**Hand-over note: gunning machine for a refractory contractor**

I visited a contractor that repairs converter and ladle linings at several steelworks. Its crews hose the lining by hand from a platform, too close to the heat. They want a diesel-hydraulic gunning machine on crawler tracks, with its own pressure vessel, a long lance and a shielded driver's stand. They would take 20 a year.

What it must do:
- Carry 1,000 kg of dry mix (about 1.8 t/m³ loose, grain to 10 mm), filled from craned big bags with a 450 mm spout. Spray about 100 kg/min, wetted on the way.
- Work from 1.5 m to 6 m ahead of its own front. At 6 m the nozzle must get from floor level to 2.8 m up.
- Put the last 3.5 m of lance into a vessel at 1,200 °C. Allow 20 kg at the nozzle for jet reaction and slag.
- Spray round at least 300° without moving the machine.
- Bring the nozzle from full reach to fully back within 30 s, and still get it out if the engine dies.
- Let the driver see the nozzle while spraying.

Site:
- Gates 2.6 m wide and 3.1 m high; floor good for 10 t with the vessel full.
- 15 % ramps, 2.5 km/h, turning on the spot on concrete.
- Plant air: 6 bar, 10 m³/min, DN40 claw coupling. Plant water: DN20 claw coupling; the lance needs 8 bar.
- Vessel rated for 7 bar under pressure equipment rules. A stop must shut off the mix and vent the pressure. Machine supply 24 V.
- Dust, rebound and slag everywhere. Their own fitters change wear parts between heats.

Price: a middle-priced capital machine. They pay for uptime, not for looks.

Our shop does sheet, plate, welding, turning, milling and painting. Within reach are foundries, forges, gear cutters, heat treaters, moulders, extruders, spinners, printers and the usual hydraulic and electrical suppliers.

**Design reasoning**

**Where the lance goes**

The lance decides the layout, so I start there. On the centre line it would have to run over the vessel, whose lid ends up 2.58 m above the floor. A lance flange of 135 mm radius puts the axis at 2.72 m, and half a drive cover of 415 mm puts the top at 3.13 m, over the gate. Raising the nozzle would also push the tail into the lid. So the lance lies along the right side, 980 mm from the slew axis and 1,730 mm up. The driver sits front left and the vessel stands in the middle. The engine and a ribbed cast-iron counterweight are at the back.

The tilt axis is 410 mm behind the front, so 6 m of reach is 6,410 mm from it. Floor level then needs 15° down, and 2.8 m needs 9.5° up. I take 20° down and 12° up.

**One tube or two**

A single driven tube is simpler. With 4.5 m of stroke, though, its rack would end only 1.6 m behind the nozzle, so 1.9 m of greased teeth would go into a vessel at 1,200 °C. I use two stages. A 146 x 8 outer tube carries the rack and stays out of the heat. A 76 x 5 inner tube goes in. Two 5 mm wire ropes over sheaves move the inner tube twice as far as the outer, so 3,200 mm of rack travel gives 6,400 mm at the nozzle.

At full reach 3,955 mm of thin tube and nozzle stand beyond the collar. Tube, nozzle and the 20 kg make 1,764 N m there. On a section modulus of 18,585 mm³ that is 95 MPa. Wet mix and flush water cool the tube from within to an estimated 300 °C. A dead stop of the tilt adds about 0.55 g, which makes 147 MPa. Austenitic stainless keeps only about 125 MPa at that heat. Ferritic 430 keeps about 200, so the tube, its key, stop ring and threaded stub are 430. It is brittle beside a raw weld, so they are welded with preheat and annealed together. The nozzle is austenitic and screws off.

The outer tube sees about 6.6 kN m at its front guide. On 113,500 mm³ that is 58 MPa, easy for S355.

**Five axes**

*Feed.* A 160 cm³ orbital motor gives 360 N m on a 42 mm pitch radius, which is 8.6 kN. Slope and friction ask an estimated 6 kN. At 125 mm/s on the rack the nozzle moves at 250 mm/s, so full travel takes 26 s.

*Roll.* Turning only the inner tube would put a drive on a stage that travels 6.4 m. I turn the whole feed box instead, on a hollow spindle. Tube and rack reach 91 mm from the axis, so the spindle bore is 192 and the bearings are 61844, with 220 bore. The motor gives 225 N m through 80:18, or 1,000 N m. The feed motor's 8 kg at 131 mm is only 10 N m, so most of the rest is reserve against friction and slag. The nozzle throws its jet 35° off the axis, and rolling sweeps it round.

*Tilt.* An 80/45 cylinder at 160 bar pulls 55 kN. Its lever is shortest at 12° up, 361 mm, which gives 19.8 kN m. The lance asks most when it is drawn right back and tail-heavy, an estimated 16, and there the cylinder pushes with its larger side. A load-holding valve is the brake. The drive box hangs from one 90 mm trunnion in a welded column. Full cylinder pull and a stalled slew drive together bend the trunnion with 15.4 kN m, or 215 MPa. That is the most heavily worked piece in the support. S355 this thick yields at about 295, but the journal meets its collar in a sharp corner. It needs a root radius there, and its fatigue strength worked out.

*Slew.* I estimate 13,000 kg m² with the lance out. Reaching 12°/s in half a second asks 13,000 x 0.21 / 0.5 = 5.5 kN m. The drive is rated at 9.

*Travel.* Two final drives of 5 kN m on a 242 mm pitch radius pull 41 kN. At 9 t a 15 % ramp and rolling drag ask about 17.5 kN. Turning on the spot at a friction of 0.6 asks about 24 kN m, and the tracks give 33. They run at 3.2 km/h.

With the lance full out at the worst slew angle, it and its box make about 15 kN m about the slew axis. The other 7.1 t, taken as centred, hold 56 kN m on half the track gauge. Their true centre and the pull of a 15 % ramp are still to be worked in.

**Mix, water and pressure**

The vessel is 1,360 mm across with a 12 mm wall. At 7 bar the hoop stress is 0.7 x 1,348 / 24 = 39 MPa. The filling cone shuts from inside, so pressure holds it on its steel seat and the small air cylinder only lifts it. A spring-closed pinch valve doses the mix into a conveying line of 50 mm bore. The tightest fixed openings, 44 mm at the tee and the jet, still pass four grains of 10 mm side by side.

Water joins at the lance tail, because wet mix would set in the long hose. About a fifth of it is sent round the feed pipe, to keep grit from the telescope's seals. The tail head hangs still by its hoses while the lance turns in it. The gooseneck and the tail elbow take the wear, so they have 12.5 mm walls and unbolt.

A stop drops all coils. The pinch valve shuts, air and water shut, and two dump valves vent the vessel and the line. After a reset, a battery pump draws the lance back with the engine dead. Until then nothing cools the thin tube and it softens, so its flush must run on from the plant water. It needs a feed of its own, as the mixing water now shares its inlet and would flood the mix hose; the flow is to be tested.

**Making twenty a year**

No die pays at 20 a year. Frames, deck, column and boxes are laser-cut S355, welded. Heat shields are bent and rolled S235, and hood panels are 2 mm DC01. Rings, housings and shafts are turned. The counterweight earns one sand pattern. What must run true is machined after welding: the slew ring's seats, the bore that sets the slew mesh, and both roll bearing seats in line. At full deck size that takes a gantry mill, which we must hire.

I buy the engine (36.8 kW), pumps, valves, final drives, rollers, slewing ring, motors, cylinders, seat, camera and controls.

Hoses for the travel motors pass through a centre swivel. Those for the feed motor lie in a rolling loop round the front bearing housing. Plant air and water couple to the upper body, so it must not be slewed round and round while they are on. The controller stops the slew half a turn each way from straight ahead, by the slew drive's encoder, but it cannot tell when the tracks pull them tight. A torn air hose whips, so a safety rope for each coupling and a burst valve for the plant's outlet must come with the machine; the model doesn't show them. The rope at the machine hooks into a hole in the inlet plate. The valve must pass the full 10 m³/min.

Assembly goes upward: undercarriage and ring, deck, power pack, drive box, vessel, bodywork, and last the lance, pushed in from the rear. For service the feed pipe draws out rearward once the lance flanges are unbolted.

**Check against the brief**

- Reach 6 m: met, 6.9 m at the worst tilt. Near end 1.5 m: met, 0.98 m.
- Height at 6 m: met, from 0.6 m below the floor to about 3.0 m up, with sag taken off.
- 3.5 m in the heat: met for length at full reach, with 3.95 m of thin tube and nozzle. At 6 m only about 3.3 m stand out, so the machine must stand further back. The 300 °C is to be tested.
- Spray angle 300°: met, 340°.
- Withdrawal in 30 s: met by rating, 26 s. With the engine dead: missed so far, as the thin tube softens while its flush has no feed of its own. The time on the battery pump is to be tested.
- 1,000 kg of mix: needs 0.56 m³, and I estimate about 0.6 heaped under the cone. Tight; to be tested.
- 100 kg/min on the plant's air: to be tested.
- 8 bar of water at the lance: missed so far. The pump gives 8 bar at its own outlet, and the valves and hose take some of it. It needs a pump of higher pressure, sized by their loss.
- Big-bag spout 450: met. The opening is 520. The filling cone's two air hoses would leave about 440 of it if they passed down inside its edge, so they pass the lid through holes of their own.
- Gate: met, 2.78 m high over the beacon and about 2.34 m wide over the hoses.
- 10 t full: 9 t estimated, to be weighed.
- Ramp, speed and turning: met by calculation for the drives. Stability on the ramp is still to be worked out.
- 7 bar: missed so far. The shell's stress is low, but the head that hangs into the vessel is not worked out. Plate certificates, a notified body's assessment and a pressure test are outstanding. The head must be worked out before its plate is cut, and may come out thicker. The whole vessel must be worked out too, for the pressure cycle of every filling.
- Stop and venting: provided, to be tested.
- Shielded stand: steel, mats and filter glass face the heat; how warm the seat gets is to be measured.
- Dust, rebound and slag: both guides have wipers and scrapers, and the gears have guards. How long they last is to be tried on site.
- Driver sees the nozzle: met, in part by camera. He sees it himself from middle to full reach, down to about 10° of tilt. Drawn right back, it is hidden by the cab's right front corner. A camera on the column, in an air-cooled housing with swept glass, shows him the rest on a screen at the console. Seen from there, the nozzle lies 3 to 21° to the right, and between 11° up and 31° down. The lens takes in 90 by 58° and is aimed 12° right and 10° down, so it holds the nozzle throughout. How clear the picture stays in dust and glare is to be tested.
- DN40 and DN20 claw couplings, 24 V supply: met.
- Wear parts changed between heats: nozzle, gooseneck and tail elbow come off with hand tools; the time is to be tested.
- Price: not costed.

Other weak spots: the inner tube sags about 75 mm, hot and loaded. With the lance fully back, the controller must stop the tilt at 9° up, or the tail meets the floor. The mix hose hangs to 15 mm above the floor behind the tracks. It will drag at the foot of a ramp unless it is tied up, and the driver has to watch it on rough ground. A rubbed hose can burst, so the loop needs to hang clear, and that is missed so far: a spring balancer at the rear must carry it, and its lift is to be worked out.

The model that follows does not yet have a vessel that is worked out, head and pressure cycles included, a feed for the flush, the hose balancer, the stronger water pump or the trunnion's root radius. I hold its release for these five.

design.py (build123d, millimetres) builds the pieces and their assembly, and ends with product, the parts list, where each made piece names the folder of its shop programs. Its other words: bodies: what moves as one, the first standing still; joins: how the copies of a body hold; joints: a tree, each at 0 in the pose drawn; stops: copies that meet at the end of a range; loops: pins that close a linkage; couples: gears, screws, belts and cables; rolls: how it runs on the floor; cables: drawn only; order: each copy with the way it comes from, and how far; show: about six seconds of the product at work; along: threaded on before the wire is fixed; carries: the load of its use; yearly: how many are made in a year; spec: the ratings, loads, sizes and flows of such a product; drives: what moves each axis; tools: tool points with their payload. Part 1 of 7:

FILE: design.py
"""Crawler refractory gunning machine: diesel-hydraulic, with a pressure vessel and a two-stage lance. x forward, y to the driver's left, z up."""
from functools import cache
from math import acos, atan2, cos, degrees, hypot, pi, radians, sin, tan, tau

from build123d import *


# ---------------------------------------------------------------- pose
SLEWED = 6
DIPPED = 1.2

# ---------------------------------------------------------------- undercarriage
TRACK_Y, TRACK_W = 800, 400
TRACK_PITCH, TRACK_LINKS, SPROCKET_TEETH = 72.5, 72, 21  # rubber track 400 x 72.5 x 72
WHEEL_X, WHEEL_Z = (TRACK_LINKS - SPROCKET_TEETH) * TRACK_PITCH / 4, 285
WHEEL_R, WHEEL_T, RIB_H, LUG_H = 233, 25, 20, 22
BEAM, BEAM_WALL, BEAM_Z, BEAM_REAR, BEAM_FRONT = 250, 16, 303, -650, 570
FRAME_T = 25
MOTOR_RIB_XS, MOTOR_RIB_H, MOTOR_RIB_T, MOTOR_RIB_Z = (122, 430), 80, 20, 65
ROLLER_XS, ROLLER_D, ROLLER_L = range(-520, 481, 250), 110, 152
ROLLER_Z = WHEEL_Z - WHEEL_R + ROLLER_D / 2 - 0.5  # the rollers sink 0.5 into the rubber
AXLE_D, AXLE_L, SHAFT_END_D, SEAL_D, ROLLER_WASHER = 40, 160, 25, 62, (50, 17, 3)
RAIL_T, GUIDE_Y, GUIDE_END, FORK_T, FORK_H = 12, 68, 1010, 25, 240
FORK_TIE = (80, 172, 10)  # over and under the fork's root
IDLER_BACK, IDLER_FORTH = 42, 16  # its travel, to put the track on and to take up stretch
IDLER_HUB_D, IDLER_HUB_L, YOKE_X, YOKE_T, YOKE_H, YOKE_NOSE = 90, 97, 660, 15, 100, 50
ADJUSTER_D, ADJUSTER_HOLES = 130, [(y, z) for y in (-35, 35) for z in (-100, 100)]
DRUM_D, DRUM_PCD, TRAVEL_MOTOR_D, TRAVEL_PCD, TRAVEL_BOLTS = 230, 270, 190, 230, 8
GUARD_T, GUARD_HOLES = 5, [(BEAM_REAR + 30, z) for z in (-70, 70)]
WEB_AT, BELLY_Z, BELLY_T = 287, 200, 20
SEAT_Z, SEAT_T, SEAT_D, SEAT_PLATE_T, SEAT_BOSS_D = 512, 22, 770, 25, 570  # faced after welding

# ---------------------------------------------------------------- slew
RING_Z, RING_H, RING_STEP, RING_BALLS, RING_D = SEAT_Z + SEAT_T, 65, 10, 760, 864
INNER_PCD, OUTER_PCD, RING_BOLTS, RING_CLOCK, RING_SINK = 700, 820, 24, 7.5 - SLEWED, 15
PAD_D, PAD_T, PAD_LIP, PAD_BOSS_D, PAD_HOLES = 900, 21, 4, 744, [(x, y) for x in (-120, 120) for y in (-230, 230)]  # faced after welding
SLEW_MODULE, RING_TEETH, SLEW_TEETH = 6, 104, 18
SLEW_X, SLEW_PILOT, SLEW_PCD, SLEW_BOLTS = -SLEW_MODULE * (RING_TEETH - SLEW_TEETH) / 2, 160, 215, 8
SWIVEL_Z, SWIVEL_D, SWIVEL_PCD, STEM_D, STEM_H = SEAT_Z + SEAT_PLATE_T, 130, 165, 100, 100
STEM_FLATS, SWIVEL_STAY_T, STAY_HOLES = 80, 10, [(-32, -110), (32, -110)]
STEM_PORTS, STEM_SMALL_PORTS = [(a, z) for a in (245, 295) for z in (40, 78)], [(195, 40), (195, 78)]  # angle, height over the deck
SLEW_DRIVE_H = 330

# ---------------------------------------------------------------- deck
DECK_Z, DECK_T = RING_Z + RING_STEP + RING_H + PAD_T, 25
FLOOR = DECK_Z + DECK_T
FRONT, REAR, SIDE = 1580, -1520, 860
SKIN, PANEL = 5, 2  # heat shields, yellow panels
WELD_GAP = 0.1  # round a piece that is welded into another
EDGE, NOSE = SIDE - SKIN, FRONT - SKIN
REAR_R, SKIRT_R = 120, 150
RIM_T, RIM_H, RIM_SEAM = 10, 80, -800
GIRDER_Y, GIRDER_T, GIRDER_H, CROSS_XS = 570, 25, 140, (1110, 1510)
GRILLE_X, GRILLE_YS, GRILLE_SLOT = -1050, range(-815, -614, 50), (300, 30)  # lets the cooler's air out under the deck
BLOW_HOLES, BLOW_HOLE_D = [(-20, 515), (895, 510)], 32  # for the hoses of the relief valve and the line's dump valve
WEIGHT_FRONT, WEIGHT_TOP, WEIGHT_HOLES = -1247, 1032, [(-1380, y) for y in (-648, -216, 216, 648)]
WEIGHT_WALL, WEIGHT_RIB, WEIGHT_RIB_YS = 36, 42, range(-648, 649, 216)
RIB_T, RIB_TOP, RIB_XS, RIB_LOW, RIB_HIGH = 12, 1310, (-1232, -872, -828, -130), (808, 930), (1165, 1285)
BULKHEAD_X, BULKHEAD_T = -97, 20
ISOLATOR_AT, ISOLATOR_HOLES = (790, 770), [(0, -40), (0, 40)]  # on the right bulkhead, behind the door
PILLAR_REAR, PILLAR_FRONT, EARTH_STUD = 500, 850, (715, 700)
POST_W, POST_T, SCREW_ROWS, CAB_ROWS = 40, 25, (700, 920, 1160), (700, 920, 1160, 1460)
SKIRT_SIDE_X, SKIRT_FRONT_YS, CAB_POST_YS = 1320, (-685, -240), (275, 800, -175)

# ---------------------------------------------------------------- bodywork
SHOULDER_LOW, SHOULDER_HIGH, HOOD_Y, PANEL_FOOT = 970, 1130, 522, FLOOR + RIM_H + 2
HOOD_FRONT, HOOD_TOP, HOOD_BROW, HOOD_REAR, HOOD_KNEE = -850, 1720, -1260, -1452, 1200
LOUVRE_ZS, LOUVRE_H, LOUVRE_COLUMNS = range(1215, 1648, 36), 20, ((-1210, -1075), (-1055, -915))
HATCH_LOUVRES, HATCH_LOUVRE_L = [(x, y) for x in (-190, 30) for y in range(-162, 163, 36)], 200
LID_TOP, LID_LIP, LID_FRONT, LID_SCREWS = 1394, 82, -280, [(-790, 1345), (-320, 1345)]
LATCH_X, LATCH_ZS = -490, (1185, 1285)
DOOR_T, DOOR_FRONT, DOOR_TOP, DOOR_SCREWS, DOOR_LOCK = 3, 630, 1312, [(580, 800), (580, 1136)], (580, 715)
DOOR_SWING, HINGE_OFF, HINGE_REACH, HINGE_W, HINGE_L = 90, 12, 62, 40, 90
LATCH_REACH, LATCH_BITE, LATCH_THROW, LATCH_DEPTH, LATCH_PLAY = 122, 12, 16, 12, 0.3  # from the paddle's middle to its keeper
HATCH_SIZE, HATCH_LAP, HATCH_DROP, HATCH_HINGES, REAR_STOP = (750, 450), 25, 12, (-150, 150), (-300, 1105)  # in the hood's back
INSET, INSET_SIZE = (270, 965), (290, 415)
HANDLE_CUT, HANDLE_PITCH, REAR_HANDLE, DOOR_HANDLE = (96, 72), 114, (-1030, 840), (35, 966)
SKIRT_REAR, SKIRT_TOP, SKIRT_SLOT, SKIRT_SLOT_SIZE = 800, 1300, (975, 1024), (80, 280)
BAY_FRONT, BAY_SCREWS = 620, [(BULKHEAD_X, 800), (BULKHEAD_X, 720)]
CAB_RIGHT, CAB_REAR, CAB_LEFT_REAR, CAB_SEAM, WAIST, CAB_H = -220, 1165, 1380, 1180, 1940, 795
GRAB_AT, GRAB_L = (1410, 1550), 400
SHIELD_T, SHIELD_R, LEAN, ROOF_Z, ROOF_T, ROOF_REAR = 2.5, 200, 6.5, 2690, 6, 896
WINDOW_Y, WINDOW_UP, WINDOW_SIZE, WINDOW_T, PANE, PANE_Y, PANE_T = 390, 340, (650, 335), 20, (250, 280), 145, 12
WINDOW_HOLES = [(y, z) for y in (-298, 0, 298) for z in (-140, 140)]
STRIP_AT, STRIP_PANE, STRIP_FRAME, STRIP_T, STRIP_PANE_T = (1232, 2185), (96, 446), (130, 480), 10, 8
PANE_PLAY, PANE_GASKET_T, STRIP_GASKET_T = 1, 10, 2.5  # both gaskets are squeezed by a fifth
STRIP_HOLES = [(x, z) for x in (-56.5, 56.5) for z in (-180, 180)]
LINER_X, LINER_TOP, MAT_YS = NOSE - POST_T - SKIN, 1900, (50, 537)
CAB_FLOOR_REAR, CAB_FLOOR_T, PEDESTAL, PEDESTAL_H, SEAT_PITCH = 960, 8, (1030, 560), 600, 160
SEAT_BACKSET, SEAT_BASE_H = 100, 70  # puts an average eye 210 over the sill, and 740 between backrest and liner
CONSOLE_AT, CONSOLE, CONSOLE_T, CONSOLE_END_T = (55, 1570), (180, 500, 260), 5, 10  # clear of the driver's knees
CONSOLE_HOLES, CONSOLE_LID_T, CONSOLE_LID_ZS = [(y, z) for y in (-190, 190) for z in (-100, 60)], 3, (-90, 90)
STICK_SPOTS, STICK_HOLES, ARM_H = [(70, -255), (70, 255)], [(-28, -28), (28, 28)], 270  # on the seat's arms
FOOTREST_X, FOOTREST = 1325, (400, 380, 320)
STOP_SPOT, RESET_SPOT, KEY_SPOT, KEYPAD_SPOT, KEYPAD_HOLES = (-120, 190), (-50, 190), (-120, -100), (-95, 50), [(0, -100), (0, 100)]
SAFETY_AT, SAFETY_HOLES = (110, 50), [(-58, 0), (58, 0)]
SCREEN_SPOT, SCREEN_HOLES = (-95, -175), [(0, -40), (0, 40)]
GROMMET_SPOT, CONSOLE_WAY, FLOOR_WAY = (-90, 0), 50, 70
BOARD, BOARD_AT, BOARD_HOLES, SPACER_H = (120, 80, 1.6), (110, -30), [(x, y) for x in (-55, 55) for y in (-35, 35)], 10
CONTROLLER_AT, CONTROLLER_HOLES = (-110, -30), [(0, -72), (0, 72)]
BEACON_AT, BEACON_HOLES = (1000, 650), [(0, -48), (0, 48)]
SKIRT_STOP, EXTINGUISHER_AT, EXTINGUISHER_HOLES = (1400, -420), (1080, -300), [(-85, 0), (85, 0)]
LUG_SPOTS = [(1330, -130), (1420, 560)]  # they lift the cab's shield alone

# ---------------------------------------------------------------- power pack: all of it
ENGINE_X, CRANK_Z, BELL_Y, MUFFLER = -1040, 245, 400, (20, -300)
PUMP_PILOT, PUMP_CENTRES = 101.6, 146  # SAE B pad
FOOT_T = 12  # of every unit that stands on the deck
ENGINE_FEET = [(x, y) for x in (-178, 178) for y in (-160, 210)]
FAN_D, FAN_Z, FAN_GAP = 370, 400, 10
COOLER_AT, COOLER, COOLER_FEET, SHROUD_ZS, RADIATOR_CAP = (-1025, -410), (430, 690), [(x, -68) for x in (-125, 75)], (105, 635), (232, -12)
BAFFLE_Y, BAFFLE_FOOT, BAFFLE_GAP, BAFFLE_HOLE = -383, 760, 3, (-1300, 1090)
START_RELAY_AT = (-780, 40)
VALVES_AT, VALVE_FEET = (240, -720), [(x, y) for x in (-225, 225) for y in (-60, 60)]
BATTERY_ATS, BATTERY_FEET, POST_AT = [(-650, -715), (-320, -715)], [(0, -105), (0, 105)], (105, 50, 190)
BACKUP_AT, WATER_AT, PUMP_FEET, WATER_PORT = (-480, 710), (1140, -745), [(-70, -62), (70, 62)], (90, 0, 125)
AIR_AT, AIR_FEET, LINE_GAUGE, LINE_DUMP = (850, 235), [(0, -120), (0, 120)], (-58, 52), (45, 90, 110)
INLET_TAIL, COCK_THREAD_L, COCK_L = 55, 22, 95
TANK_T, TANK_FOOT, NECK_D, NECK_H = 4, 45, 48, 40
OIL_AT, OIL_TANK, FUEL_AT, FUEL_TANK = (-585, 0), (740, 300, 600), (230, 705), (500, 225, 420)  # length, width, height
TANK_PORT_X, RETURN_X, RETURN_BORE, RETURN_RING, RETURN_HOLES = 150, -170, 90, (140, 12), [(0, -57.5), (0, 57.5)]
SUCTION_Z, SMALL_HOSE = 245, 38
INLET_AT, INLET_PLATE, AIR_INLET, WATER_INLET = (907, 800), (90, 10, 330), (48, 205), (27, 290)  # plant air and water: diameter, height

# ---------------------------------------------------------------- vessel
VESSEL_AT, VESSEL_R, VESSEL_T = (130, -40), 680, 12
KNUCKLE_Z, KNUCKLE_R, KNUCKLE_ANGLE, SHELL_Z, SHELL_TOP = 1790, 600, 50, 1830, 2310
OUTLET_D, OUTLET_FLAT, OUTLET_FLANGE, OUTLET_T, OUTLET_PCD, OUTLET_BOLTS = 80, 60, 200, 20, 160, 8  # DN80 PN10 flange
CONE_TOP = (VESSEL_R - KNUCKLE_R * (1 - cos(radians(KNUCKLE_ANGLE))), KNUCKLE_Z - KNUCKLE_R * sin(radians(KNUCKLE_ANGLE)))
OUTLET_Z = round(CONE_TOP[1] - (CONE_TOP[0] - OUTLET_FLAT) / tan(radians(KNUCKLE_ANGLE)))
PINCH_H, PINCH_FLANGE, TEE, TAIL_L, TAIL_FOOT, MIX_HOSE = 160, 22, (100, 76, 80), 80, 64, 57
TEE_INLET, UNION_L, UNION_THREAD_L, UNION_NUT, UNION_SEAT = 44, 80, 22, (75, 28), 8
AERATOR_R, AERATOR_ANGLES = 220, (60, 180, 300)
TEE_Z = OUTLET_Z - 2 * OUTLET_T - PINCH_H - TEE[2] / 2
LEG_ANGLES, LEG_IN, LEG_OUT, LEG_T, LEG_FOOT_T, LEG_BOLTS = (45, 135, 225, 315), 480, 600, 20, 20, [(590, -42), (590, 42)]
HEAD_Z, HEAD_FLAT, MANHOLE_D, MANHOLE_RING, MANHOLE_PCD, MANHOLE_BOLTS = 2050, 260, 320, 440, 385, 8
MANHOLE_T, GASKET_T, GASKET_SQUEEZE, GASKET_BORE, COVER_T = 25, 6, 1, 213, 20
CONE_SEAT_D, CONE_SEAT_H, CONE_SEAT_R, CONE_SEAT_W, FUNNEL_BORE, FUNNEL_STEP = 290, 34, 103, 5, 269, 4
GASKET_Z = HEAD_Z + VESSEL_T + MANHOLE_T
BRIDGE_H, BRIDGE_T, BRIDGE_L, BRIDGE_W = 130, 8, 250, 90
BELL_T, BELL_TIP, BELL_R, BELL_STROKE, LIFTER_STROKE = 4, 35, 140, 70, 80  # the lifter has 10 in hand with the cone shut
COVER_Z = GASKET_Z + GASKET_T - GASKET_SQUEEZE
BRIDGE_Z = COVER_Z + CONE_SEAT_H + BRIDGE_H
BELL_Z = COVER_Z + CONE_SEAT_R - BELL_TIP  # the cone lies on its steel seat, 2 into the seal's lip
LIFTER_L, LIFTER_SPIGOT, LIFTER_HOLES = 121 + LIFTER_STROKE, 45, [(x, y) for x in (-28.25, 28.25) for y in (-28.25, 28.25)]  # ISO 15552, bore 63
BONDED_T = 1.5
HOPPER_TOP, HOPPER_T, LID_Z, LID_T, LID_RIM = 2470, 4, 2580, 8, 80
LID_POST, LID_POST_R, LID_POST_ANGLES, LID_PLAY = (20, 180), 657, (0, 90, 180, 270), 6
LID_WAYS, LID_WAY = [(115, -20), (115, 20)], 24  # for the cone lifter's air hoses, clear of the spout's opening
FUNNEL_Z, FUNNEL_R, FUNNEL_T = COVER_Z + CONE_SEAT_H - FUNNEL_STEP, 638, 2.5
FILTER_AT, FILTER_HOLES = (415, -290), [(-90, 0), (90, 0)]
PORT_Z, PORT_D, PORT_ANGLES, SOCKET_H = 2120, 18, (75, 88, 109, 122, 135), 30
VENT_ANGLE, VENT_R, VENT_Z, VENT_D, VENT_H, VENT_HOLES, VENT_INLETS = 160, 800, 1850, 200, 420, [(0, -60), (0, 60)], (90, 160)  # on the side away from the driver
BAND_H = 50
G_HALF, G_HALF_PITCH = 20.955, 1.814  # G1/2 pipe thread
AIR_ANGLE, AIR_R, AIR_PIPE, AIR_BEND, AIR_FOOT = 20, 830, (33.7, 3.2), 70, 880
AIR_RUN = (AIR_R - VESSEL_R - AIR_BEND, AIR_BEND, 90, PORT_Z - AIR_BEND - AIR_FOOT)
SHELF_Z, SHELF_T, SHELF_POST, POST_WALL, SHELF_POST_X, HOSE_Y, HOSE_Z, WATER_HOLE = 2235, 10, 90, 5, -170, -790, 2493, (-275, -725)
GOOSE, GOOSE_X, GOOSE_RUN, GOOSE_BEND, GOOSE_ANGLE, GOOSE_END = (76.1, 12.5), 120, 560, 150, 50, 120  # thick against wear, with the hoses' bore
GOOSE_YAW, SHELF_EDGE = 3, -830  # the gooseneck turns inboard, so the rear sheave passes it and the shelf with the lance tilted down
SHELF_POST_Y = HOSE_Y + (GOOSE_X - SHELF_POST_X) * tan(radians(GOOSE_YAW))
BEND_FOOT, BEND_FOOT_HOLES = (150, 130, 10), [(x, y) for x in (-60, 60) for y in (-51, 51)]
STACK_D, STACK_WALL, STACK_FOOT, STACK_TOP, STAY_L, STAY_LEG, STAY_T, STAY_BOLTS = 57, 3, 1640, 2690, 750, 90, 8, [(640, 50), (720, 50)]
STACK_AT = (ENGINE_X + MUFFLER[0], MUFFLER[1])
STAY_AT = (STACK_AT[0] - 30, STACK_AT[1] + STACK_D / 2)

# ---------------------------------------------------------------- tilt: sizes along the lance count from the tilt axis
PIVOT_X, LANCE_Y, LANCE_Z = 1170, -980, 1730
TILT_UP, TILT_DOWN = 12, 20
COLUMN, COLUMN_Y, COLUMN_TOP, CHEEK_T, COLUMN_WEB_T = 250, -525, 1890, 25, 16
CAMERA_X, CAMERA_HOLES = 85, [(0, -60), (0, 60)]  # on the column's cap, in front of the hole for the grease gun
SLEEVE_D, SLEEVE_L = 140, 280
JOURNAL_D, JOURNAL_BUSH_D, JOURNAL_BUSH_L, JOURNAL_FLANGE, CAP_T, CAP_PCD = 90, 105, 70, 8, 15, 56
BOX_FRONT, BOX_REAR, BOX_T, BOX_H, BOX_OUT, BOX_IN, SIDE_T = -130, -761, 20, 190, -244, 220, 25
BOX_LOW, GEAR_GUARD_YS, GEAR_GUARD_HOLES = -345, (-240, 50), (-200, 20)
TRUNNION_COLLAR, BOX_RIB_T, BOX_RIB_H = 130, 25, 66
COVER_Y, COVER_H, COVER_RETURN = -261, 830, -110
COVER_HOLES, COVER_REAR_HOLES = [(x, z) for x in (-325, -205) for z in (-335, -175)], [(-205, -150), (-205, 150)]
EYE, FOOT_PIN, PIN_D, EYE_D, EYE_R, CLEVIS_W = (-450, -230), (715, 740), 25, 28, 45, 66
RAM_Y = LANCE_Y + BOX_IN + SIDE_T / 2
RAM_BORE, RAM_ROD, RAM_L, RAM_PISTON = 80, 45, 440, (190, 220)
TILT_SENSOR, TILT_SENSOR_HOLES = (-250, 135), [(-30, 0), (30, 0)]

# ---------------------------------------------------------------- roll
BEARING_BORE, BEARING_D, BEARING_W = 220, 270, 24  # 61844
HOUSING_D, HOUSING_SPIGOT, HOUSING_BORE, HOUSING_FRONT, REAR_RING_L = 296, 280, 256, 60, 40
LIP_BORE, LIP_T, LIP_HOLES = 223, 10, [(x, y) for x in (-85, 85) for y in (-85, 85)]
SPINDLE_REAR, SPINDLE_FRONT, SPINDLE_WAY, SPINDLE_BORE, SPINDLE_COLLAR, SPINDLE_PCD, SPINDLE_BOLTS = -900, 90, 190, 192, 232, 212, 8
SPINDLE_PILOT, SPINDLE_SLIP, SPINDLE_PRESS = 3, 0.05, 0.02  # f6 all along, k6 only under the front bearing
ROLL_MODULE, ROLL_TEETH, ROLL_PINION_TEETH, GEAR_X, GEAR_T, GEAR_ROOT_R = 5, 80, 18, -190, 25, 1
ROLL_DROP = ROLL_MODULE * (ROLL_TEETH + ROLL_PINION_TEETH) / 2
GEAR_BORE, GEAR_PCD, GEAR_BOLTS, HUB_FLANGE_T, HUB_L, HUB_PIN_X, HUB_PIN_ANGLES = 245, 272, 8, 15, 55, -225, (90, 180, 270)
MOTOR_PILOT, MOTOR_CENTRES, MOTOR_FLANGE, MOTOR_SHAFT, MOTOR_SHOULDER, MOTOR_REACH = 82.55, 106.4, 15, 25, 22, 66  # SAE A two-bolt flange
MOTOR_L = 180
KEY_W, KEY_TOP, PINION_W, WASHER_T = 8, 15.8, 44.5, 5  # DIN 6885 key 8 x 7
ROLL, BACKLASH, END_FLOAT = 170, 0.2, 0.2
SWITCH_R, SWITCH_GAP, SWITCH_LEAD = 175, 2, 3  # a switch drops out so many degrees before the target hole is in line with it
ROLL_SWITCHES = [(s * SWITCH_R * sin(radians(ROLL + SWITCH_LEAD)), -SWITCH_R * cos(radians(ROLL + SWITCH_LEAD))) for s in (-1, 1)]
ROLL_STOP_R, ROLL_STOP = 178, (40, 52, 20)  # met at 174 degrees each way

# ---------------------------------------------------------------- feed
FEED_W, FEED_H, FEED_T, FEED_GAP = 380, 420, 16, 132
FEED_X = SPINDLE_FRONT + FEED_T + FEED_GAP / 2
FEED_FRONT = SPINDLE_FRONT + 2 * FEED_T + FEED_GAP
TIE, TIE_SPOTS = 40, [(-165, -185), (-165, 185), (165, 185), (40, -185)]
TIE_DOWEL, DOWELLED_TIES = (12, 12), TIE_SPOTS[::2]
TIE_PLUG, FEED_CLAMP_HOLES = FEED_T + 8, [(x, y) for x in (-140, 140) for y in (-110, 110)]
GUIDE_D, GUIDE_L, GUIDE_SPIGOT, GUIDE_PCD, GUIDE_BOLTS, ANCHOR_R = 250, 55, 12, 206, 6, 114
GREASE_ANGLE, GREASE_WAY, TENSIONER_L, TERMINAL_L = 300, 6, 45, 32
GUIDE_FRONT, GUIDE_REAR = FEED_FRONT + GUIDE_L, SPINDLE_REAR - GUIDE_L
RACK_MODULE, RACK_W, RACK_H, RACK_TEETH, FEED_TEETH = 3, 30, 18, 360, 28
RACK_PITCH = pi * RACK_MODULE
GUIDE_PLAY, GUIDE_SLOT, REAR_SLOT, SLOT_TOP = 1, RACK_W + 1, RACK_W + 5, SPINDLE_BORE / 2 + 2
GREASE_GROOVE, WIPER_D, WIPER_T, WIPER_SQUEEZE, WIPER_GRIP, SCRAPER_T = (3, 8), 176, 7, 1, 0.5, 3
FEED_SHELF_Z, FEED_SHELF_T = -52, 16
STROKE = 1600  # each stage, each way from the middle: 6400 at the nozzle

# ---------------------------------------------------------------- lance
TUBE_D, TUBE_WALL, TUBE_REAR, TUBE_L = 146, 8, -3810, 6000
TUBE_BORE, TUBE_FRONT = TUBE_D - 2 * TUBE_WALL, TUBE_REAR + TUBE_L
FEED_STANDOFF = 0.6  # of the pinion from the rack: it keeps backlash when the tube lies toward it in the guide
FEED_Y = TUBE_D / 2 + RACK_H - RACK_MODULE + RACK_MODULE * FEED_TEETH / 2 + FEED_STANDOFF
RACK_REAR = FEED_X - 176.5 * RACK_PITCH
RACK_TAIL, RACK_RAMP = 1055, 60  # its plain length behind the teeth, and the mitre of its end
FLANGE_X, FLANGE_D, FLANGE_T, FLANGE_PCD, FLANGE_BOLTS = TUBE_REAR - 35, 270, 25, 222, 6
BLOCK, BLOCK_HOLES, SHEAVE_AT, SHEAVE_D, SHEAVE_W, SHEAVE_SLOT = (220, 30, 40), (55, 202), 130, 90, 16, (110, 18)
BLOCK_DOWEL_X, BLOCK_DOWEL = 25, (16, 40)  # takes the blow at the feed's end
DRAIN_D, DRAIN_X = 12, TUBE_REAR + 150  # vents the tube, and shows a worn seal or pipe
SLOT_DRILL, SLOT_STEPS = 25, range(-40, 41, 16)  # the tube is too long for the mill, so its slots are chain-drilled
BLOCK_ENDS = [(GUIDE_FRONT + SCRAPER_T + STROKE, 1), (GUIDE_REAR - SCRAPER_T - STROKE, -1)]
MOUTH_T, MOUTH_D, MOUTH_FLANGE, MOUTH_SPIGOT, MOUTH_L, MOUTH_PCD, MOUTH_BOLTS = 20, 156, 25, 98, 80, 118, 6
INNER_D, INNER_WALL, PISTON_X, PISTON_L, PISTON_SOCKET = 76, 5, -300, 100, 40
INNER_BORE = INNER_D - 2 * INNER_WALL
TUBE_KEY, TUBE_KEY_ANGLE, STOP_RING_L = (5, 20), -30, 20  # on the far side
STOP_X = TUBE_FRONT + MOUTH_T - MOUTH_L - STROKE
PIPE_D, PIPE_WALL, MIX_BORE, PIPE_FLANGE_T = 57, 3.5, 50, 10  # DN50
FLUSH_D, FLUSH_WALL, FLUSH_L, FLUSH_INLET, FLUSH_JET = 64, 2, 6000, (6, 18), (1.5, 30)  # four holes at each end: diameter, distance from it
FLUSH_BORE = FLUSH_D - 2 * FLUSH_WALL
TIP_L, TIP_SHOULDER, TIP_PLAY, TAIL_LAP, FLUSH_LAND = 64, 22, 0.7, 42, 12
SEAL_H, SEAL_GROOVE, SEAL_LIP, SLIDE_SEALS = 5, 5, 0.6, (28, 42)  # lip seals: radial height, groove's width, lip's interference
SLIDE_BUSH_D, SLIDE_BUSH_L, SLIDE_BUSH_SEAT, SLIDE_BUSH_PRESS, SLIDE_BUSH_PLAY = 72, 15, 20, 0.1, 0.3
SPIDER_T, ROPE_R = 20, 46
SPIDER_X = PISTON_X - STROKE - SPIDER_T
COLLAR_X, COLLAR_D, COLLAR_L, NOZZLE_THREAD, NOZZLE_D, NOZZLE_L = 4285, 100, 35, 72, 89, 270
STUB_X, STUB_L, STUB_THREAD_L = COLLAR_X - 35, 100, 70
JET_D, JET_ANGLE, JET_BACK = 44, 35, 45
TAIL_X, SPIGOT_COLLAR, SPIGOT_PLUG, HEAD_L, HEAD_D, HEAD_PCD, HEAD_BOLTS = -4540, 20, 20, 200, 250, 210, 6
HEAD_X = TAIL_X - SPIGOT_COLLAR - 0.5 - JOURNAL_FLANGE
SPIGOT_SOCKET, SOCKET_SEAL, SOCKET_ROOM, SPIGOT_BORE = 65, 18, 37, 60
FLUSH_X = TAIL_X + SPIGOT_PLUG - SPIGOT_SOCKET + 13
PIPE_X, PIPE_L = FLUSH_X + TAIL_LAP, FLUSH_L - TAIL_LAP - TIP_SHOULDER
SPIGOT_L, RETAINER_T, RETAINER_THREAD, RETAINER_SCREW_Z = HEAD_L + 2 * JOURNAL_FLANGE + 1, 20, 80, 12
SPIGOT_X, SPIGOT_NECK, SPIGOT_NECK_L, HEAD_PILOT, HEAD_PILOT_L = TAIL_X - SPIGOT_COLLAR - SPIGOT_L, 75, 30, 136, 12
DISC_T, DRUM_OD, DRUM_L = 5, 400, 200
MIXER_X, MIXER_L, MIXER_FLANGE, MIXER_ROOM, MIXER_D, MIXER_PORT = HEAD_X - HEAD_L - DISC_T, 140, 20, 32, 160, 105
SWIVEL_SEAL_Z, WEEP_D = 98, 8
WATER_RING_D, WATER_RING_L, WATER_WAIST, WATER_HOLES, RING_SEAL_Z = 90, 70, 60, 12, 11
RING_SOCKET, RING_LIP_Z, BLEED_D, BLEED_PCD, BLEED_HOLES = 18, 62, 3, 73, 6
PIPE_TAIL_L = PIPE_X - (MIXER_X - MIXER_L + WATER_RING_L - RING_SOCKET + 2)  # 2 to grow in the water ring's socket
ELBOW_RUN, ELBOW_ANGLE, COUPLING_L = 105, 60, 100
ELBOW_FLANGE_D, ELBOW_FLANGE_T, ELBOW_PCD, ELBOW_GASKET_T, ELBOW_GAP = 146, 15, 118, 2.5, 2
NIPPLE_ANGLE, NIPPLE_L, NIPPLE_HOLE, NEEDLE_AT, NEEDLE_HOLES = 205, 150, 40, (75, 145), [(-32, 0), (32, 0)]

# ---------------------------------------------------------------- fasteners: d: (pitch, clearance hole)
METRIC = {3: (0.5, 3.4), 4: (0.7, 4.5), 5: (0.8, 5.5), 6: (1, 6.6), 8: (1.25, 9), 10: (1.5, 11), 12: (1.75, 13.5), 16: (2, 17.5), 20: (2.5, 22)}
HEX_HEAD = {8: (13, 5.3), 10: (16, 6.4), 12: (18, 7.5), 16: (24, 10), 20: (30, 12.5)}  # ISO 4017: across flats, height
CAP_HEAD = {3: (5.5, 2.5), 5: (8.5, 4), 6: (10, 5), 8: (13, 6), 10: (16, 8), 12: (18, 10), 16: (24, 14)}  # ISO 4762: diameter, key
NUT_H = {10: 8.4, 16: 14.8}  # ISO 4032
BUTTON_HEAD = {4: (7.6, 2.2, 2.5), 5: (9.5, 2.75, 3), 6: (10.5, 3.3, 4), 8: (14, 4.4, 5), 10: (17.5, 5.5, 6)}  # ISO 7380: diameter, height, key
CLINCH = {4: (5.4, 7.9, 2), 6: (8.7, 11, 4)}  # self-clinching nuts: hole, body, height

# Class 10.9, and all of them set in thread locker.
SCREWS = {
    "Roller bolt": ("ISO4017", 16, 35), "Adjuster bolt": ("ISO4017", 12, 40), "Idler set screw": ("ISO4026", 8, 20), "Final drive bolt": ("ISO4762", 16, 50),
    "Sprocket bolt": ("ISO4762", 16, 50), "Guard screw": ("ISO7380", 8, 16), "Inner ring bolt": ("ISO4762", 16, 70), "Outer ring bolt": ("ISO4762", 16, 85),
    "Swivel bolt": ("ISO4762", 12, 35), "Swivel stay bolt": ("ISO4017", 10, 25), "Slew drive bolt": ("ISO4762", 12, 40), "Counterweight bolt": ("ISO4017", 20, 60),
    "Unit bolt": ("ISO4017", 12, 30), "Pump bolt": ("ISO4762", 12, 35), "Tank bolt": ("ISO4017", 10, 20), "Vessel foot bolt": ("ISO4017", 16, 40),
    "Outlet bolt": ("ISO4017", 16, 40), "Manhole bolt": ("ISO4017", 16, 45), "Lifter screw": ("ISO4762", 8, 20), "Cone bolt": ("ISO4017", 12, 25),
    "Hopper lid bolt": ("ISO7380", 10, 25), "Filter screw": ("ISO4017", 8, 20), "Stack stay bolt": ("ISO4017", 8, 16), "Trunnion bolt": ("ISO4017", 12, 35),
    "End screw": ("ISO4017", 8, 20), "Motor screw": ("ISO4762", 12, 30), "Gear screw": ("ISO4762", 10, 35), "Hub pin": ("ISO4762", 12, 25),
    "Spindle screw": ("ISO4762", 10, 35), "Feed box bolt": ("ISO4017", 16, 35), "Feed cover bolt": ("ISO4762", 16, 25), "Guide screw": ("ISO4762", 8, 70),
    "Cover screw": ("ISO4762", 12, 20), "Cover rear screw": ("ISO7380", 8, 16), "Sensor screw": ("ISO4762", 6, 20), "Block screw": ("ISO4762", 8, 40),
    "Mouth screw": ("ISO4762", 8, 45), "Flange bolt": ("ISO4017", 16, 80), "Retainer screw": ("ISO4026", 8, 20), "Head bolt": ("ISO4017", 12, 45),
    "Needle valve screw": ("ISO4762", 5, 12), "Panel screw": ("ISO7380", 6, 12), "Door screw": ("ISO7380", 8, 12), "Door lock screw": ("ISO7380", 10, 16),
    "Shield screw": ("ISO7380", 8, 20), "Trim screw": ("ISO7380", 4, 8), "Window screw": ("ISO7380", 5, 16), "Side pane screw": ("ISO7380", 4, 12),
    "Seat screw": ("ISO4017", 8, 20), "Console screw": ("ISO7380", 5, 10), "Console lid screw": ("ISO7380", 5, 12), "Fitting screw": ("ISO7380", 5, 10),
    "Board screw": ("ISO4762", 3, 6), "Extinguisher bolt": ("ISO4762", 6, 16), "Roll stop screw": ("ISO4762", 12, 25), "Gear guard screw": ("ISO7380", 6, 12),
    "Pin set screw": ("ISO4026", 5, 10), "Bend foot bolt": ("ISO4017", 10, 35), "Elbow bolt": ("ISO4017", 12, 35), "Handle screw": ("ISO7380", 8, 20),
    "Latch screw": ("ISO7380", 4, 12), "Isolator screw": ("ISO4762", 6, 20), "Relay screw": ("ISO4762", 6, 20),
}

# ---------------------------------------------------------------- frames
TO_X, FROM_X, TO_Y, FROM_Y, DOWN = Plane.YZ.location, Plane((0, 0, 0), (0, 1, 0), (-1, 0, 0)).location, Rot(-90, 0, 0), Rot(90, 0, 0), Rot(180, 0, 0)
OUTBOARD = {-1: FROM_Y, 1: TO_Y}
SIDES = (-1, 1)  # right, left
CARRIAGE = Rot(0, 0, -SLEWED)
CRAWLER = {s: CARRIAGE * Pos(0, s * TRACK_Y, 0) for s in SIDES}
VESSEL = Pos(*VESSEL_AT, 0)
LANCE = Pos(PIVOT_X, LANCE_Y, LANCE_Z) * Rot(0, DIPPED, 0)
WINDOW = Pos(FRONT, 0, WAIST) * Rot(0, -LEAN, 0) * Pos(0, WINDOW_Y, WINDOW_UP) * TO_X
DESK = Pos(LINER_X, *CONSOLE_AT)
HATCH = Pos((HOOD_BROW + HOOD_REAR) / 2, 0, (HOOD_TOP + HOOD_KNEE) / 2) * Rot(0, degrees(atan2(HOOD_BROW - HOOD_REAR, HOOD_TOP - HOOD_KNEE)), 0) * FROM_X * Pos(0, HATCH_DROP)
EYE_AT, EYE_UP, EYE_DOWN = ((Pos(PIVOT_X, RAM_Y, LANCE_Z) * Rot(0, a, 0) * Pos(EYE[0], 0, EYE[1])).position for a in (DIPPED, -TILT_UP, TILT_DOWN))
RAM_SPAN, RAM_SHUT, RAM_OPEN = (hypot(p.X - FOOT_PIN[0], p.Z - FOOT_PIN[1]) for p in (EYE_AT, EYE_UP, EYE_DOWN))
RAM = Pos(FOOT_PIN[0], RAM_Y, FOOT_PIN[1]) * Rot(0, degrees(atan2(EYE_AT.X - FOOT_PIN[0], EYE_AT.Z - FOOT_PIN[1])), 0)
ON_Z = (Align.CENTER, Align.CENTER, Align.MIN)
UNDER_Z = (Align.CENTER, Align.CENTER, Align.MAX)


# ---------------------------------------------------------------- features that many pieces share

def outline(*corners, mode=Mode.ADD):
    """A polygon in the current sketch. A corner's third value rounds it or, if negative, chamfers it."""
    with BuildSketch() as figure:
        Polygon(*[c[:2] for c in corners], align=None)
        for x, y, size in (c for c in corners if len(c) == 3):
            corner = figure.vertices().sort_by_distance((x, y, 0))[0]
            fillet(corner, size) if size > 0 else chamfer(corner, -size)
    add(figure.sketch, mode=mode)


def offset_corners(t, corners):
    """The other face of a bent sheet: t to the left of the corners."""
    points = [Vector(*c[:2]) for c in corners]
    lefts = [Vector(0, 0, 1).cross(b - a).normalized() for a, b in zip(points, points[1:])]
    pairs = zip([lefts[0], *lefts], [*lefts, lefts[-1]])
    return [(*tuple(p + (a + b) * t / (1 + a.dot(b)))[:2], a.cross(b).Z > 0) for p, (a, b) in zip(points, pairs)]


def bent(t, *corners):
    """The section of a bent sheet, which lies to the left of its corners; their third value is the inside radius."""
    other = offset_corners(t, corners)
    near = [(*c[:2], c[2] + t * o[2]) if len(c) == 3 else c for c, o in zip(corners, other)]
    far = [(*o[:2], c[2] + t * (not o[2])) if len(c) == 3 else o[:2] for c, o in zip(corners, other)]
    outline(*near, *far[::-1])


def holes(d, *spots):
    with Locations(*(spots or [(0, 0)])):
        Circle(d / 2, mode=Mode.SUBTRACT)


def clear(d):
    return METRIC[d][1]


def circle_of(pcd, count, start=0):
    return [(pcd / 2 * cos(radians(start) + tau * k / count), pcd / 2 * sin(radians(start) + tau * k / count)) for k in range(count)]


def shifted(origin, spots):
    return [(origin[0] + x, origin[1] + y) for x, y in spots]


def tapped(d, depth, *places):
    """Blind tapped holes along -z of each place, with the tap drill's run-out and point."""
    pitch = METRIC[d][0]
    core, end = (d - pitch) / 2, depth + 3 * pitch
    with BuildPart() as hole:
        with BuildSketch(Plane.XZ):
            outline((0, 0), (d / 2, 0), (d / 2, -depth), (core, -depth), (core, -end), (0, -end - core / tan(radians(59))))
        revolve(axis=Axis.Z)
    with Locations(*places):
        add(hole.part, mode=Mode.SUBTRACT)


def bored(d, depth, *places):
    """Plain holes along -z of each place."""
    with Locations(*places):
        Cylinder(d / 2, depth, align=UNDER_Z, mode=Mode.SUBTRACT)


def block(x, y, z, mode=Mode.ADD):
    """A box between two values on each axis."""
    with Locations((x[0], y[0], z[0])):
        Box(x[1] - x[0], y[1] - y[0], z[1] - z[0], align=Align.MIN, mode=mode)


def barrel(d, length, *places):
    """Cylinders that stand along +z of each place."""
    with Locations(*places):
        Cylinder(d / 2, length, align=ON_Z)


def involute_teeth(module, count, backlash, tip=1.0, root=1.25, mode=Mode.ADD):
    """A spur gear's outline, 20 degrees, with a tooth on +x."""
    pitch_r = module * count / 2
    base_r, tip_r, root_r = pitch_r * cos(radians(20)), pitch_r + tip * module, pitch_r - root * module
    unwound = lambda r: tan(acos(min(base_r / r, 1))) - acos(min(base_r / r, 1))
    half = lambda r: (pi * module / 2 - backlash) / (2 * pitch_r) + unwound(pitch_r) - unwound(r)
    low = max(base_r, root_r)
    foot, rim = half(low) + 0.35 * (low - root_r) / root_r, []
    for k in range(count):
        at = lambda r, angle: Vector(r * cos(tau * k / count + angle), r * sin(tau * k / count + angle))
        for hand in (-1, 1):
            rim.append(Edge.make_three_point_arc(*(at(r, hand * half(r)) for r in (low, 0.6 * low + 0.4 * tip_r, tip_r))))
            if low > root_r:
                rim.append(Edge.make_tangent_arc(at(low, hand * half(low)), -at(1, hand * half(low)), at(root_r, hand * foot)))
        rim.append(Edge.make_three_point_arc(at(tip_r, -half(tip_r)), at(tip_r, 0), at(tip_r, half(tip_r))))
        rim.append(Edge.make_three_point_arc(at(root_r, foot), at(root_r, pi / count), at(root_r, tau / count - foot)))
    add(Face(Wire(rim)), mode=mode)


def pipe_run(first, radius, angle, last):
    """The centre line of a pipe that leaves the origin along +x and bends toward -z, and the place of its far end."""
    turn = radians(angle)
    heading = Vector(cos(turn), 0, -sin(turn))
    knee = Vector(first + radius * sin(turn), 0, radius * (cos(turn) - 1))
    path = Wire([Edge.make_line((0, 0, 0), (first, 0, 0)), Edge.make_tangent_arc((first, 0, 0), (1, 0, 0), knee), Edge.make_line(knee, knee + heading * last)])
    return path, Plane(knee + heading * last, (0, 1, 0), heading).location


# ---------------------------------------------------------------- undercarriage

def track_links():
    """Each link's place on the line between the wheel centres, from the rear of the sprocket round; +y is outward."""
    pitch_r, run = SPROCKET_TEETH * TRACK_PITCH / tau, 2 * WHEEL_X
    quarter, places = pi * pitch_r / 2, []
    for k in range(TRACK_LINKS // 2):
        s = k * TRACK_PITCH
        straight = min(max(s - quarter, 0), run)
        place = Pos(straight - WHEEL_X, 0) * Rot(0, 0, 90 - degrees((s - straight) / pitch_r))
        places += [place, Rot(0, 0, 180) * place]
    return places

@cache
def make_track():
    """Rubber track with cross ribs, two rows of guide lugs, and windows for the sprocket's teeth."""
    carcass = WHEEL_Z - RIB_H
    with BuildPart() as part:
        with BuildSketch(Plane.XZ):
            SlotCenterToCenter(2 * WHEEL_X, 2 * carcass)
            SlotCenterToCenter(2 * WHEEL_X, 2 * WHEEL_R, mode=Mode.SUBTRACT)
            with Locations(*(p * Pos(0, WHEEL_Z) for p in track_links())):
                Trapezoid(44, RIB_H + 2, 72, align=(Align.CENTER, Align.MAX))
        extrude(amount=TRACK_W / 2, both=True)
        with BuildSketch(Plane.XZ.offset(16), Plane.XZ.offset(-38)):
            with Locations(*(p * Pos(0, WHEEL_R - LUG_H) for p in track_links())):
                Rectangle(36, LUG_H + 2, align=(Align.CENTER, Align.MIN))
        extrude(amount=22)
        with BuildSketch(Plane.XZ.offset(-14)):
            with Locations(*(p * Pos(0, WHEEL_R - 2) for p in track_links())):
                Rectangle(42, 28, align=(Align.CENTER, Align.MIN))
        extrude(amount=28, mode=Mode.SUBTRACT)
    return part.part


@cache
def make_track_beam():
    with BuildPart() as part:
        with BuildSketch(Plane.YZ.offset(BEAM_REAR)):
            RectangleRounded(BEAM, BEAM, 2 * BEAM_WALL)
            RectangleRounded(BEAM - 2 * BEAM_WALL, BEAM - 2 * BEAM_WALL, BEAM_WALL, mode=Mode.SUBTRACT)
        extrude(amount=BEAM_FRONT - BEAM_REAR)
        bored(8, BEAM_WALL, *(Pos(x, -BEAM / 2, z) * FROM_Y for x, z in GUARD_HOLES))
    return part.part


@cache
def make_beam_cap():
    with BuildPart() as part:
        with BuildSketch():
            RectangleRounded(BEAM - BEAM_WALL, BEAM - BEAM_WALL, 15)
            holes(12, (0, -95))  # drain
        extrude(amount=GUARD_T)
    return part.part


@cache
def make_beam_flange():
    with BuildPart() as part:
        with BuildSketch():
            with Locations((0, 10)):
                RectangleRounded(310, 285, 45)
            holes(ADJUSTER_D + 2)
            holes(12, *ADJUSTER_HOLES)
        extrude(amount=FRAME_T)
    return part.part


@cache
def make_idler_guide():
    """Side plate of the idler fork: the axle slides in the front window, and the grease gun goes through the other."""
    rear, front = BEAM_FRONT + FRAME_T - WHEEL_X, GUIDE_END - WHEEL_X
    with BuildPart() as part:
        with BuildSketch(Plane.XZ):
            outline((rear, -FORK_H / 2), (front, -FORK_H / 2, 20), (front, FORK_H / 2, 20), (rear, FORK_H / 2))
            with Locations(((IDLER_FORTH - IDLER_BACK) / 2, 0)):
                RectangleRounded(AXLE_D + IDLER_BACK + IDLER_FORTH, AXLE_D + 0.6, 4, mode=Mode.SUBTRACT)
            with Locations((-240, 0)):
                RectangleRounded(110, 44, 10, mode=Mode.SUBTRACT)
        extrude(amount=FORK_T / 2, both=True)
    return part.part


@cache
def make_fork_tie():
    """Boxes the fork's root. A side load of 14 kN on the idler then gives about 170 MPa in one side plate."""
    with BuildPart() as part:
        Box(*FORK_TIE, align=(Align.MIN, Align.CENTER, Align.CENTER))
    return part.part


@cache
def make_roller_rail():
    """The roller shafts bear in the roots of its notches."""
    top = BEAM_Z - BEAM / 2 - ROLLER_Z
    with BuildPart() as part:
        with BuildSketch(Plane.XZ):
            outline((ROLLER_XS[0] - 90, top), (ROLLER_XS[0] - 30, -32, 20), (ROLLER_XS[-1] + 30, -32, 20), (ROLLER_XS[-1] + 70, top))
            with Locations(*((x, -20.1) for x in ROLLER_XS)):
                SlotCenterToCenter(40, SHAFT_END_D + 0.2, rotation=90, mode=Mode.SUBTRACT)
        extrude(amount=RAIL_T / 2, both=True)
    return part.part


@cache
def make_track_skid():
    """Carries the upper run of the track."""
    rise = WHEEL_Z + WHEEL_R - LUG_H - 1 - BEAM_Z - BEAM / 2 - 8
    with BuildPart() as part:
        with BuildSketch(Plane.XZ):
            bent(8, (-330, 0), (-260, 0, 16), (-150, rise, 16), (150, rise, 16), (260, 0, 16), (330, 0))
        extrude(amount=45, both=True)
    return part.part


@cache
def make_motor_plate():
    with BuildPart() as part:
        with BuildSketch(Plane.XZ):
            Circle(150)
            outline((45, -143), (270, -92), (440, -92, 20), (440, 112, 20), (270, 112), (45, 143))
            holes(TRAVEL_MOTOR_D + 1)
            holes(clear(16), *circle_of(TRAVEL_PCD, TRAVEL_BOLTS))
        extrude(amount=FRAME_T / 2, both=True)
    return part.part


@cache
def make_motor_rib():
    """Stiffens the motor plate against the track's pull."""
    rear, front = MOTOR_RIB_XS
    with BuildPart() as part:
        with BuildSketch():
            outline((rear, 0), (front, 0), (front, 25, 10), (rear + 170, MOTOR_RIB_H, 30), (rear + 30, MOTOR_RIB_H, 20), (rear, 50, 10))
        extrude(amount=MOTOR_RIB_T / 2, both=True)
    return part.part


@cache
def make_drive_guard():
    with BuildPart() as part:
        with BuildSketch(Plane.XZ):
            outline((BEAM_REAR + 55, -150, 10), (BEAM_REAR + 55, 122, 10), (BEAM_REAR - 190, 122, 110), (BEAM_REAR - 190, -150, 150))
            holes(clear(8), *GUARD_HOLES)
        extrude(amount=GUARD_T / 2, both=True)
    return part.part


@cache
def make_cross_web():
    end, shoulder = TRACK_Y - BEAM / 2, BEAM_Z + 100
    with BuildPart() as part:
        with BuildSketch(Plane.YZ):
            outline((-end, BELLY_Z), (end, BELLY_Z), (end, shoulder), (560, shoulder, 80), (330, SEAT_Z), (-330, SEAT_Z), (-560, shoulder, 80), (-end, shoulder))
            holes(110, (-150, 360), (150, 360))
        extrude(amount=FRAME_T / 2, both=True)
    return part.part


@cache
def make_long_web():
    with BuildPart() as part:
        with BuildSketch(Plane.XZ):
            Rectangle(2 * WEB_AT - FRAME_T, SEAT_Z - BELLY_Z, align=(Align.CENTER, Align.MIN))
            holes(110, (0, 160))
        extrude(amount=FRAME_T / 2, both=True)
    return part.part


@cache
def make_belly_plate():
    with BuildPart() as part:
        with BuildSketch():
            RectangleRounded(2 * WEB_AT + 8, 2 * WEB_AT + 8, 6)
            holes(300)
        extrude(amount=BELLY_T)
    return part.part


@cache
def make_ring_seat(faced=True):
    """Faced flat within 0.15 under the slewing ring once the carriage is welded."""
    with BuildPart() as part:
        with BuildSketch():
            Circle(SEAT_D / 2)
            holes(SWIVEL_D + 2)
            holes(16, *circle_of(INNER_PCD, RING_BOLTS))
            holes(12, *circle_of(SWIVEL_PCD, 4))
        extrude(amount=SEAT_PLATE_T)
        if faced:
            with BuildSketch(Plane.XY.offset(SEAT_T)):
                Circle(SEAT_D / 2 + 1)
                holes(SEAT_BOSS_D)
            extrude(amount=SEAT_PLATE_T, mode=Mode.SUBTRACT)
    return part.part


def bush_seats(length, seat, depth, bore):
    """The inside of a hub that takes a bush at each end, from its top down."""
    end = length / 2
    return [(seat / 2, end, -1), (seat / 2, end - depth), (bore / 2, end - depth), (bore / 2, depth - end), (seat / 2, depth - end), (seat / 2, -end, -1)]


@cache
def make_track_roller():
    """Hardened shell, oil-filled behind two face seals. Runs on the track either side of the guide lugs."""
    r, end = ROLLER_D / 2, ROLLER_L / 2
    with BuildPart() as part:
        with BuildSketch(Plane.XZ):
            outline((r, -end, -2), (r, -41), (31, -41), (31, 41), (r, 41), (r, end, -2), (AXLE_D / 2 + 0.05, end), (AXLE_D / 2 + 0.05, -end))
        revolve(axis=Axis.Z)
    return part.part


@cache
def make_roller_shaft():
    """With the collars that carry the face seals."""
    end, seal = AXLE_L / 2 + RAIL_T - 0.5, ROLLER_L / 2 + 0.2
    half = [(AXLE_D / 2, seal), (SEAL_D / 2, seal), (SEAL_D / 2, AXLE_L / 2), (SHAFT_END_D / 2, AXLE_L / 2), (SHAFT_END_D / 2, end)]
    with BuildPart() as part:
        with BuildSketch(Plane.XZ):
            outline((0, -end), *((r, -z) for r, z in half[::-1]), *half, (0, end))
        revolve(axis=Axis.Z)
        tapped(16, 34, Pos(0, 0, end), DOWN * Pos(0, 0, end))
    return part.part


@cache
def make_roller_washer():
    return ring(*ROLLER_WASHER)


@cache
def make_axle():
    """Pins an idler in its yoke; the threads are for a puller."""
    end = GUIDE_Y + FORK_T
    with BuildPart() as part:
        Cylinder(AXLE_D / 2 - 0.1, 2 * end)
        tapped(16, 26, Pos(0, 0, end), DOWN * Pos(0, 0, end))
    return part.part


@cache
def make_idler_disc():
    """The idler's wheel, oil-filled behind two face seals."""
    with BuildPart() as part:
        with BuildSketch():
            Circle(WHEEL_R)
            holes(70, *circle_of(280, 6))
        extrude(amount=WHEEL_T / 2, both=True)
        Cylinder(IDLER_HUB_D / 2, IDLER_HUB_L)
        Cylinder(SEAL_D / 2 - 4.95, IDLER_HUB_L, mode=Mode.SUBTRACT)
    return part.part


@cache
def make_idler_hub():
    """The hollow spindle that the idler turns on."""
    r, seal, end = SEAL_D / 2 - 5, IDLER_HUB_L / 2 + 0.2, GUIDE_Y - 0.6 - YOKE_T
    with BuildPart() as part:
        with BuildSketch(Plane.XZ):
            outline((AXLE_D / 2, -end, -1), (r + 8, -end), (r + 8, -seal), (r, -seal), (r, seal), (r + 8, seal), (r + 8, end), (AXLE_D / 2, end, -1))
        revolve(axis=Axis.Z)
    return part.part


@cache
def make_yoke_arm():
    with BuildPart() as part:
        with BuildSketch(Plane.XZ):
            outline((YOKE_X - WHEEL_X, -YOKE_H / 2), (YOKE_NOSE, -YOKE_H / 2, -25), (YOKE_NOSE, YOKE_H / 2, -25), (YOKE_X - WHEEL_X, YOKE_H / 2))
            holes(AXLE_D + 0.3)
        extrude(amount=YOKE_T / 2, both=True)
        bored(8, YOKE_NOSE, Pos(YOKE_NOSE, 0, 0) * TO_X)
    return part.part


@cache
def make_yoke_plate():
    with BuildPart() as part:
        with BuildSketch():
            Rectangle(2 * (GUIDE_Y - 0.5 - YOKE_T), YOKE_H)
            holes(40.5)
        extrude(amount=FRAME_T)
    return part.part


@cache
def make_track_adjuster():
    """Grease cylinder inside its recoil spring."""
    reach = YOKE_X - BEAM_FRONT - FRAME_T
    with BuildPart() as part:
        with BuildSketch():
            RectangleRounded(110, 236, 15)
            holes(clear(12), *ADJUSTER_HOLES)
        extrude(amount=20)
        with BuildSketch(Plane.XZ):
            outline((0, -420), (ADJUSTER_D / 2, -420, -3), (ADJUSTER_D / 2, -400), (40, -400), (40, -30), (ADJUSTER_D / 2, -30), (ADJUSTER_D / 2, 0), (30, 0), (30, reach), (20, reach), (20, reach + FRAME_T, -1), (0, reach + FRAME_T))
            with Locations(*((49, z) for z in range(-382, -40, 42))):
                Circle(15)
        revolve(axis=Axis.Z)
    return part.part


@cache
def make_sprocket():
    with BuildPart() as part:
        with BuildSketch() as wheel:
            Circle(WHEEL_R)
            with PolarLocations(0, SPROCKET_TEETH, start_angle=180):
                outline((WHEEL_R - 6, -19), (WHEEL_R + 23, -8, 5), (WHEEL_R + 23, 8, 5), (WHEEL_R - 6, 19))
            fillet([v for v in wheel.vertices() if hypot(v.X, v.Y) < WHEEL_R + 1], 3)
            holes(DRUM_D + 0.6)
            holes(clear(16), *circle_of(DRUM_PCD, TRAVEL_BOLTS))
        extrude(amount=WHEEL_T / 2, both=True)
    return part.part


@cache
def make_final_drive_case():
    """Piston motor, brake and valve block, with the hub's spindle; +z is outboard, from the track's middle."""
    face = -BEAM / 2
    with BuildPart() as part:
        with BuildSketch(Plane.XZ):
            outline((0, face - 120), (TRAVEL_MOTOR_D / 2, face - 120, -8), (TRAVEL_MOTOR_D / 2, face), (135, face), (135, face + 29), (70, face + 29), (70, 20), (80, 20), (80, 50), (0, 50))
        revolve(axis=Axis.Z)
        block((-55, 55), (-55, 55), (face - 175, face - 120))
        bored(16, 29, *(Pos(x, y, face + 29) for x, y in circle_of(TRAVEL_PCD, TRAVEL_BOLTS)))
    return part.part


@cache
def make_final_drive_hub():
    face, back = -WHEEL_T / 2, 29.2 - BEAM / 2
    with BuildPart() as part:
        with BuildSketch(Plane.XZ):
            outline((70.1, back), (125, back), (125, face - 25), (152, face - 25), (152, face), (DRUM_D / 2, face), (DRUM_D / 2, 100, -6), (0, 100), (0, 50.2), (80.1, 50.2), (80.1, 19.8), (70.1, 19.8))
        revolve(axis=Axis.Z)
        bored(16, 25, *(Pos(x, y, face) for x, y in circle_of(DRUM_PCD, TRAVEL_BOLTS)))
    return part.part
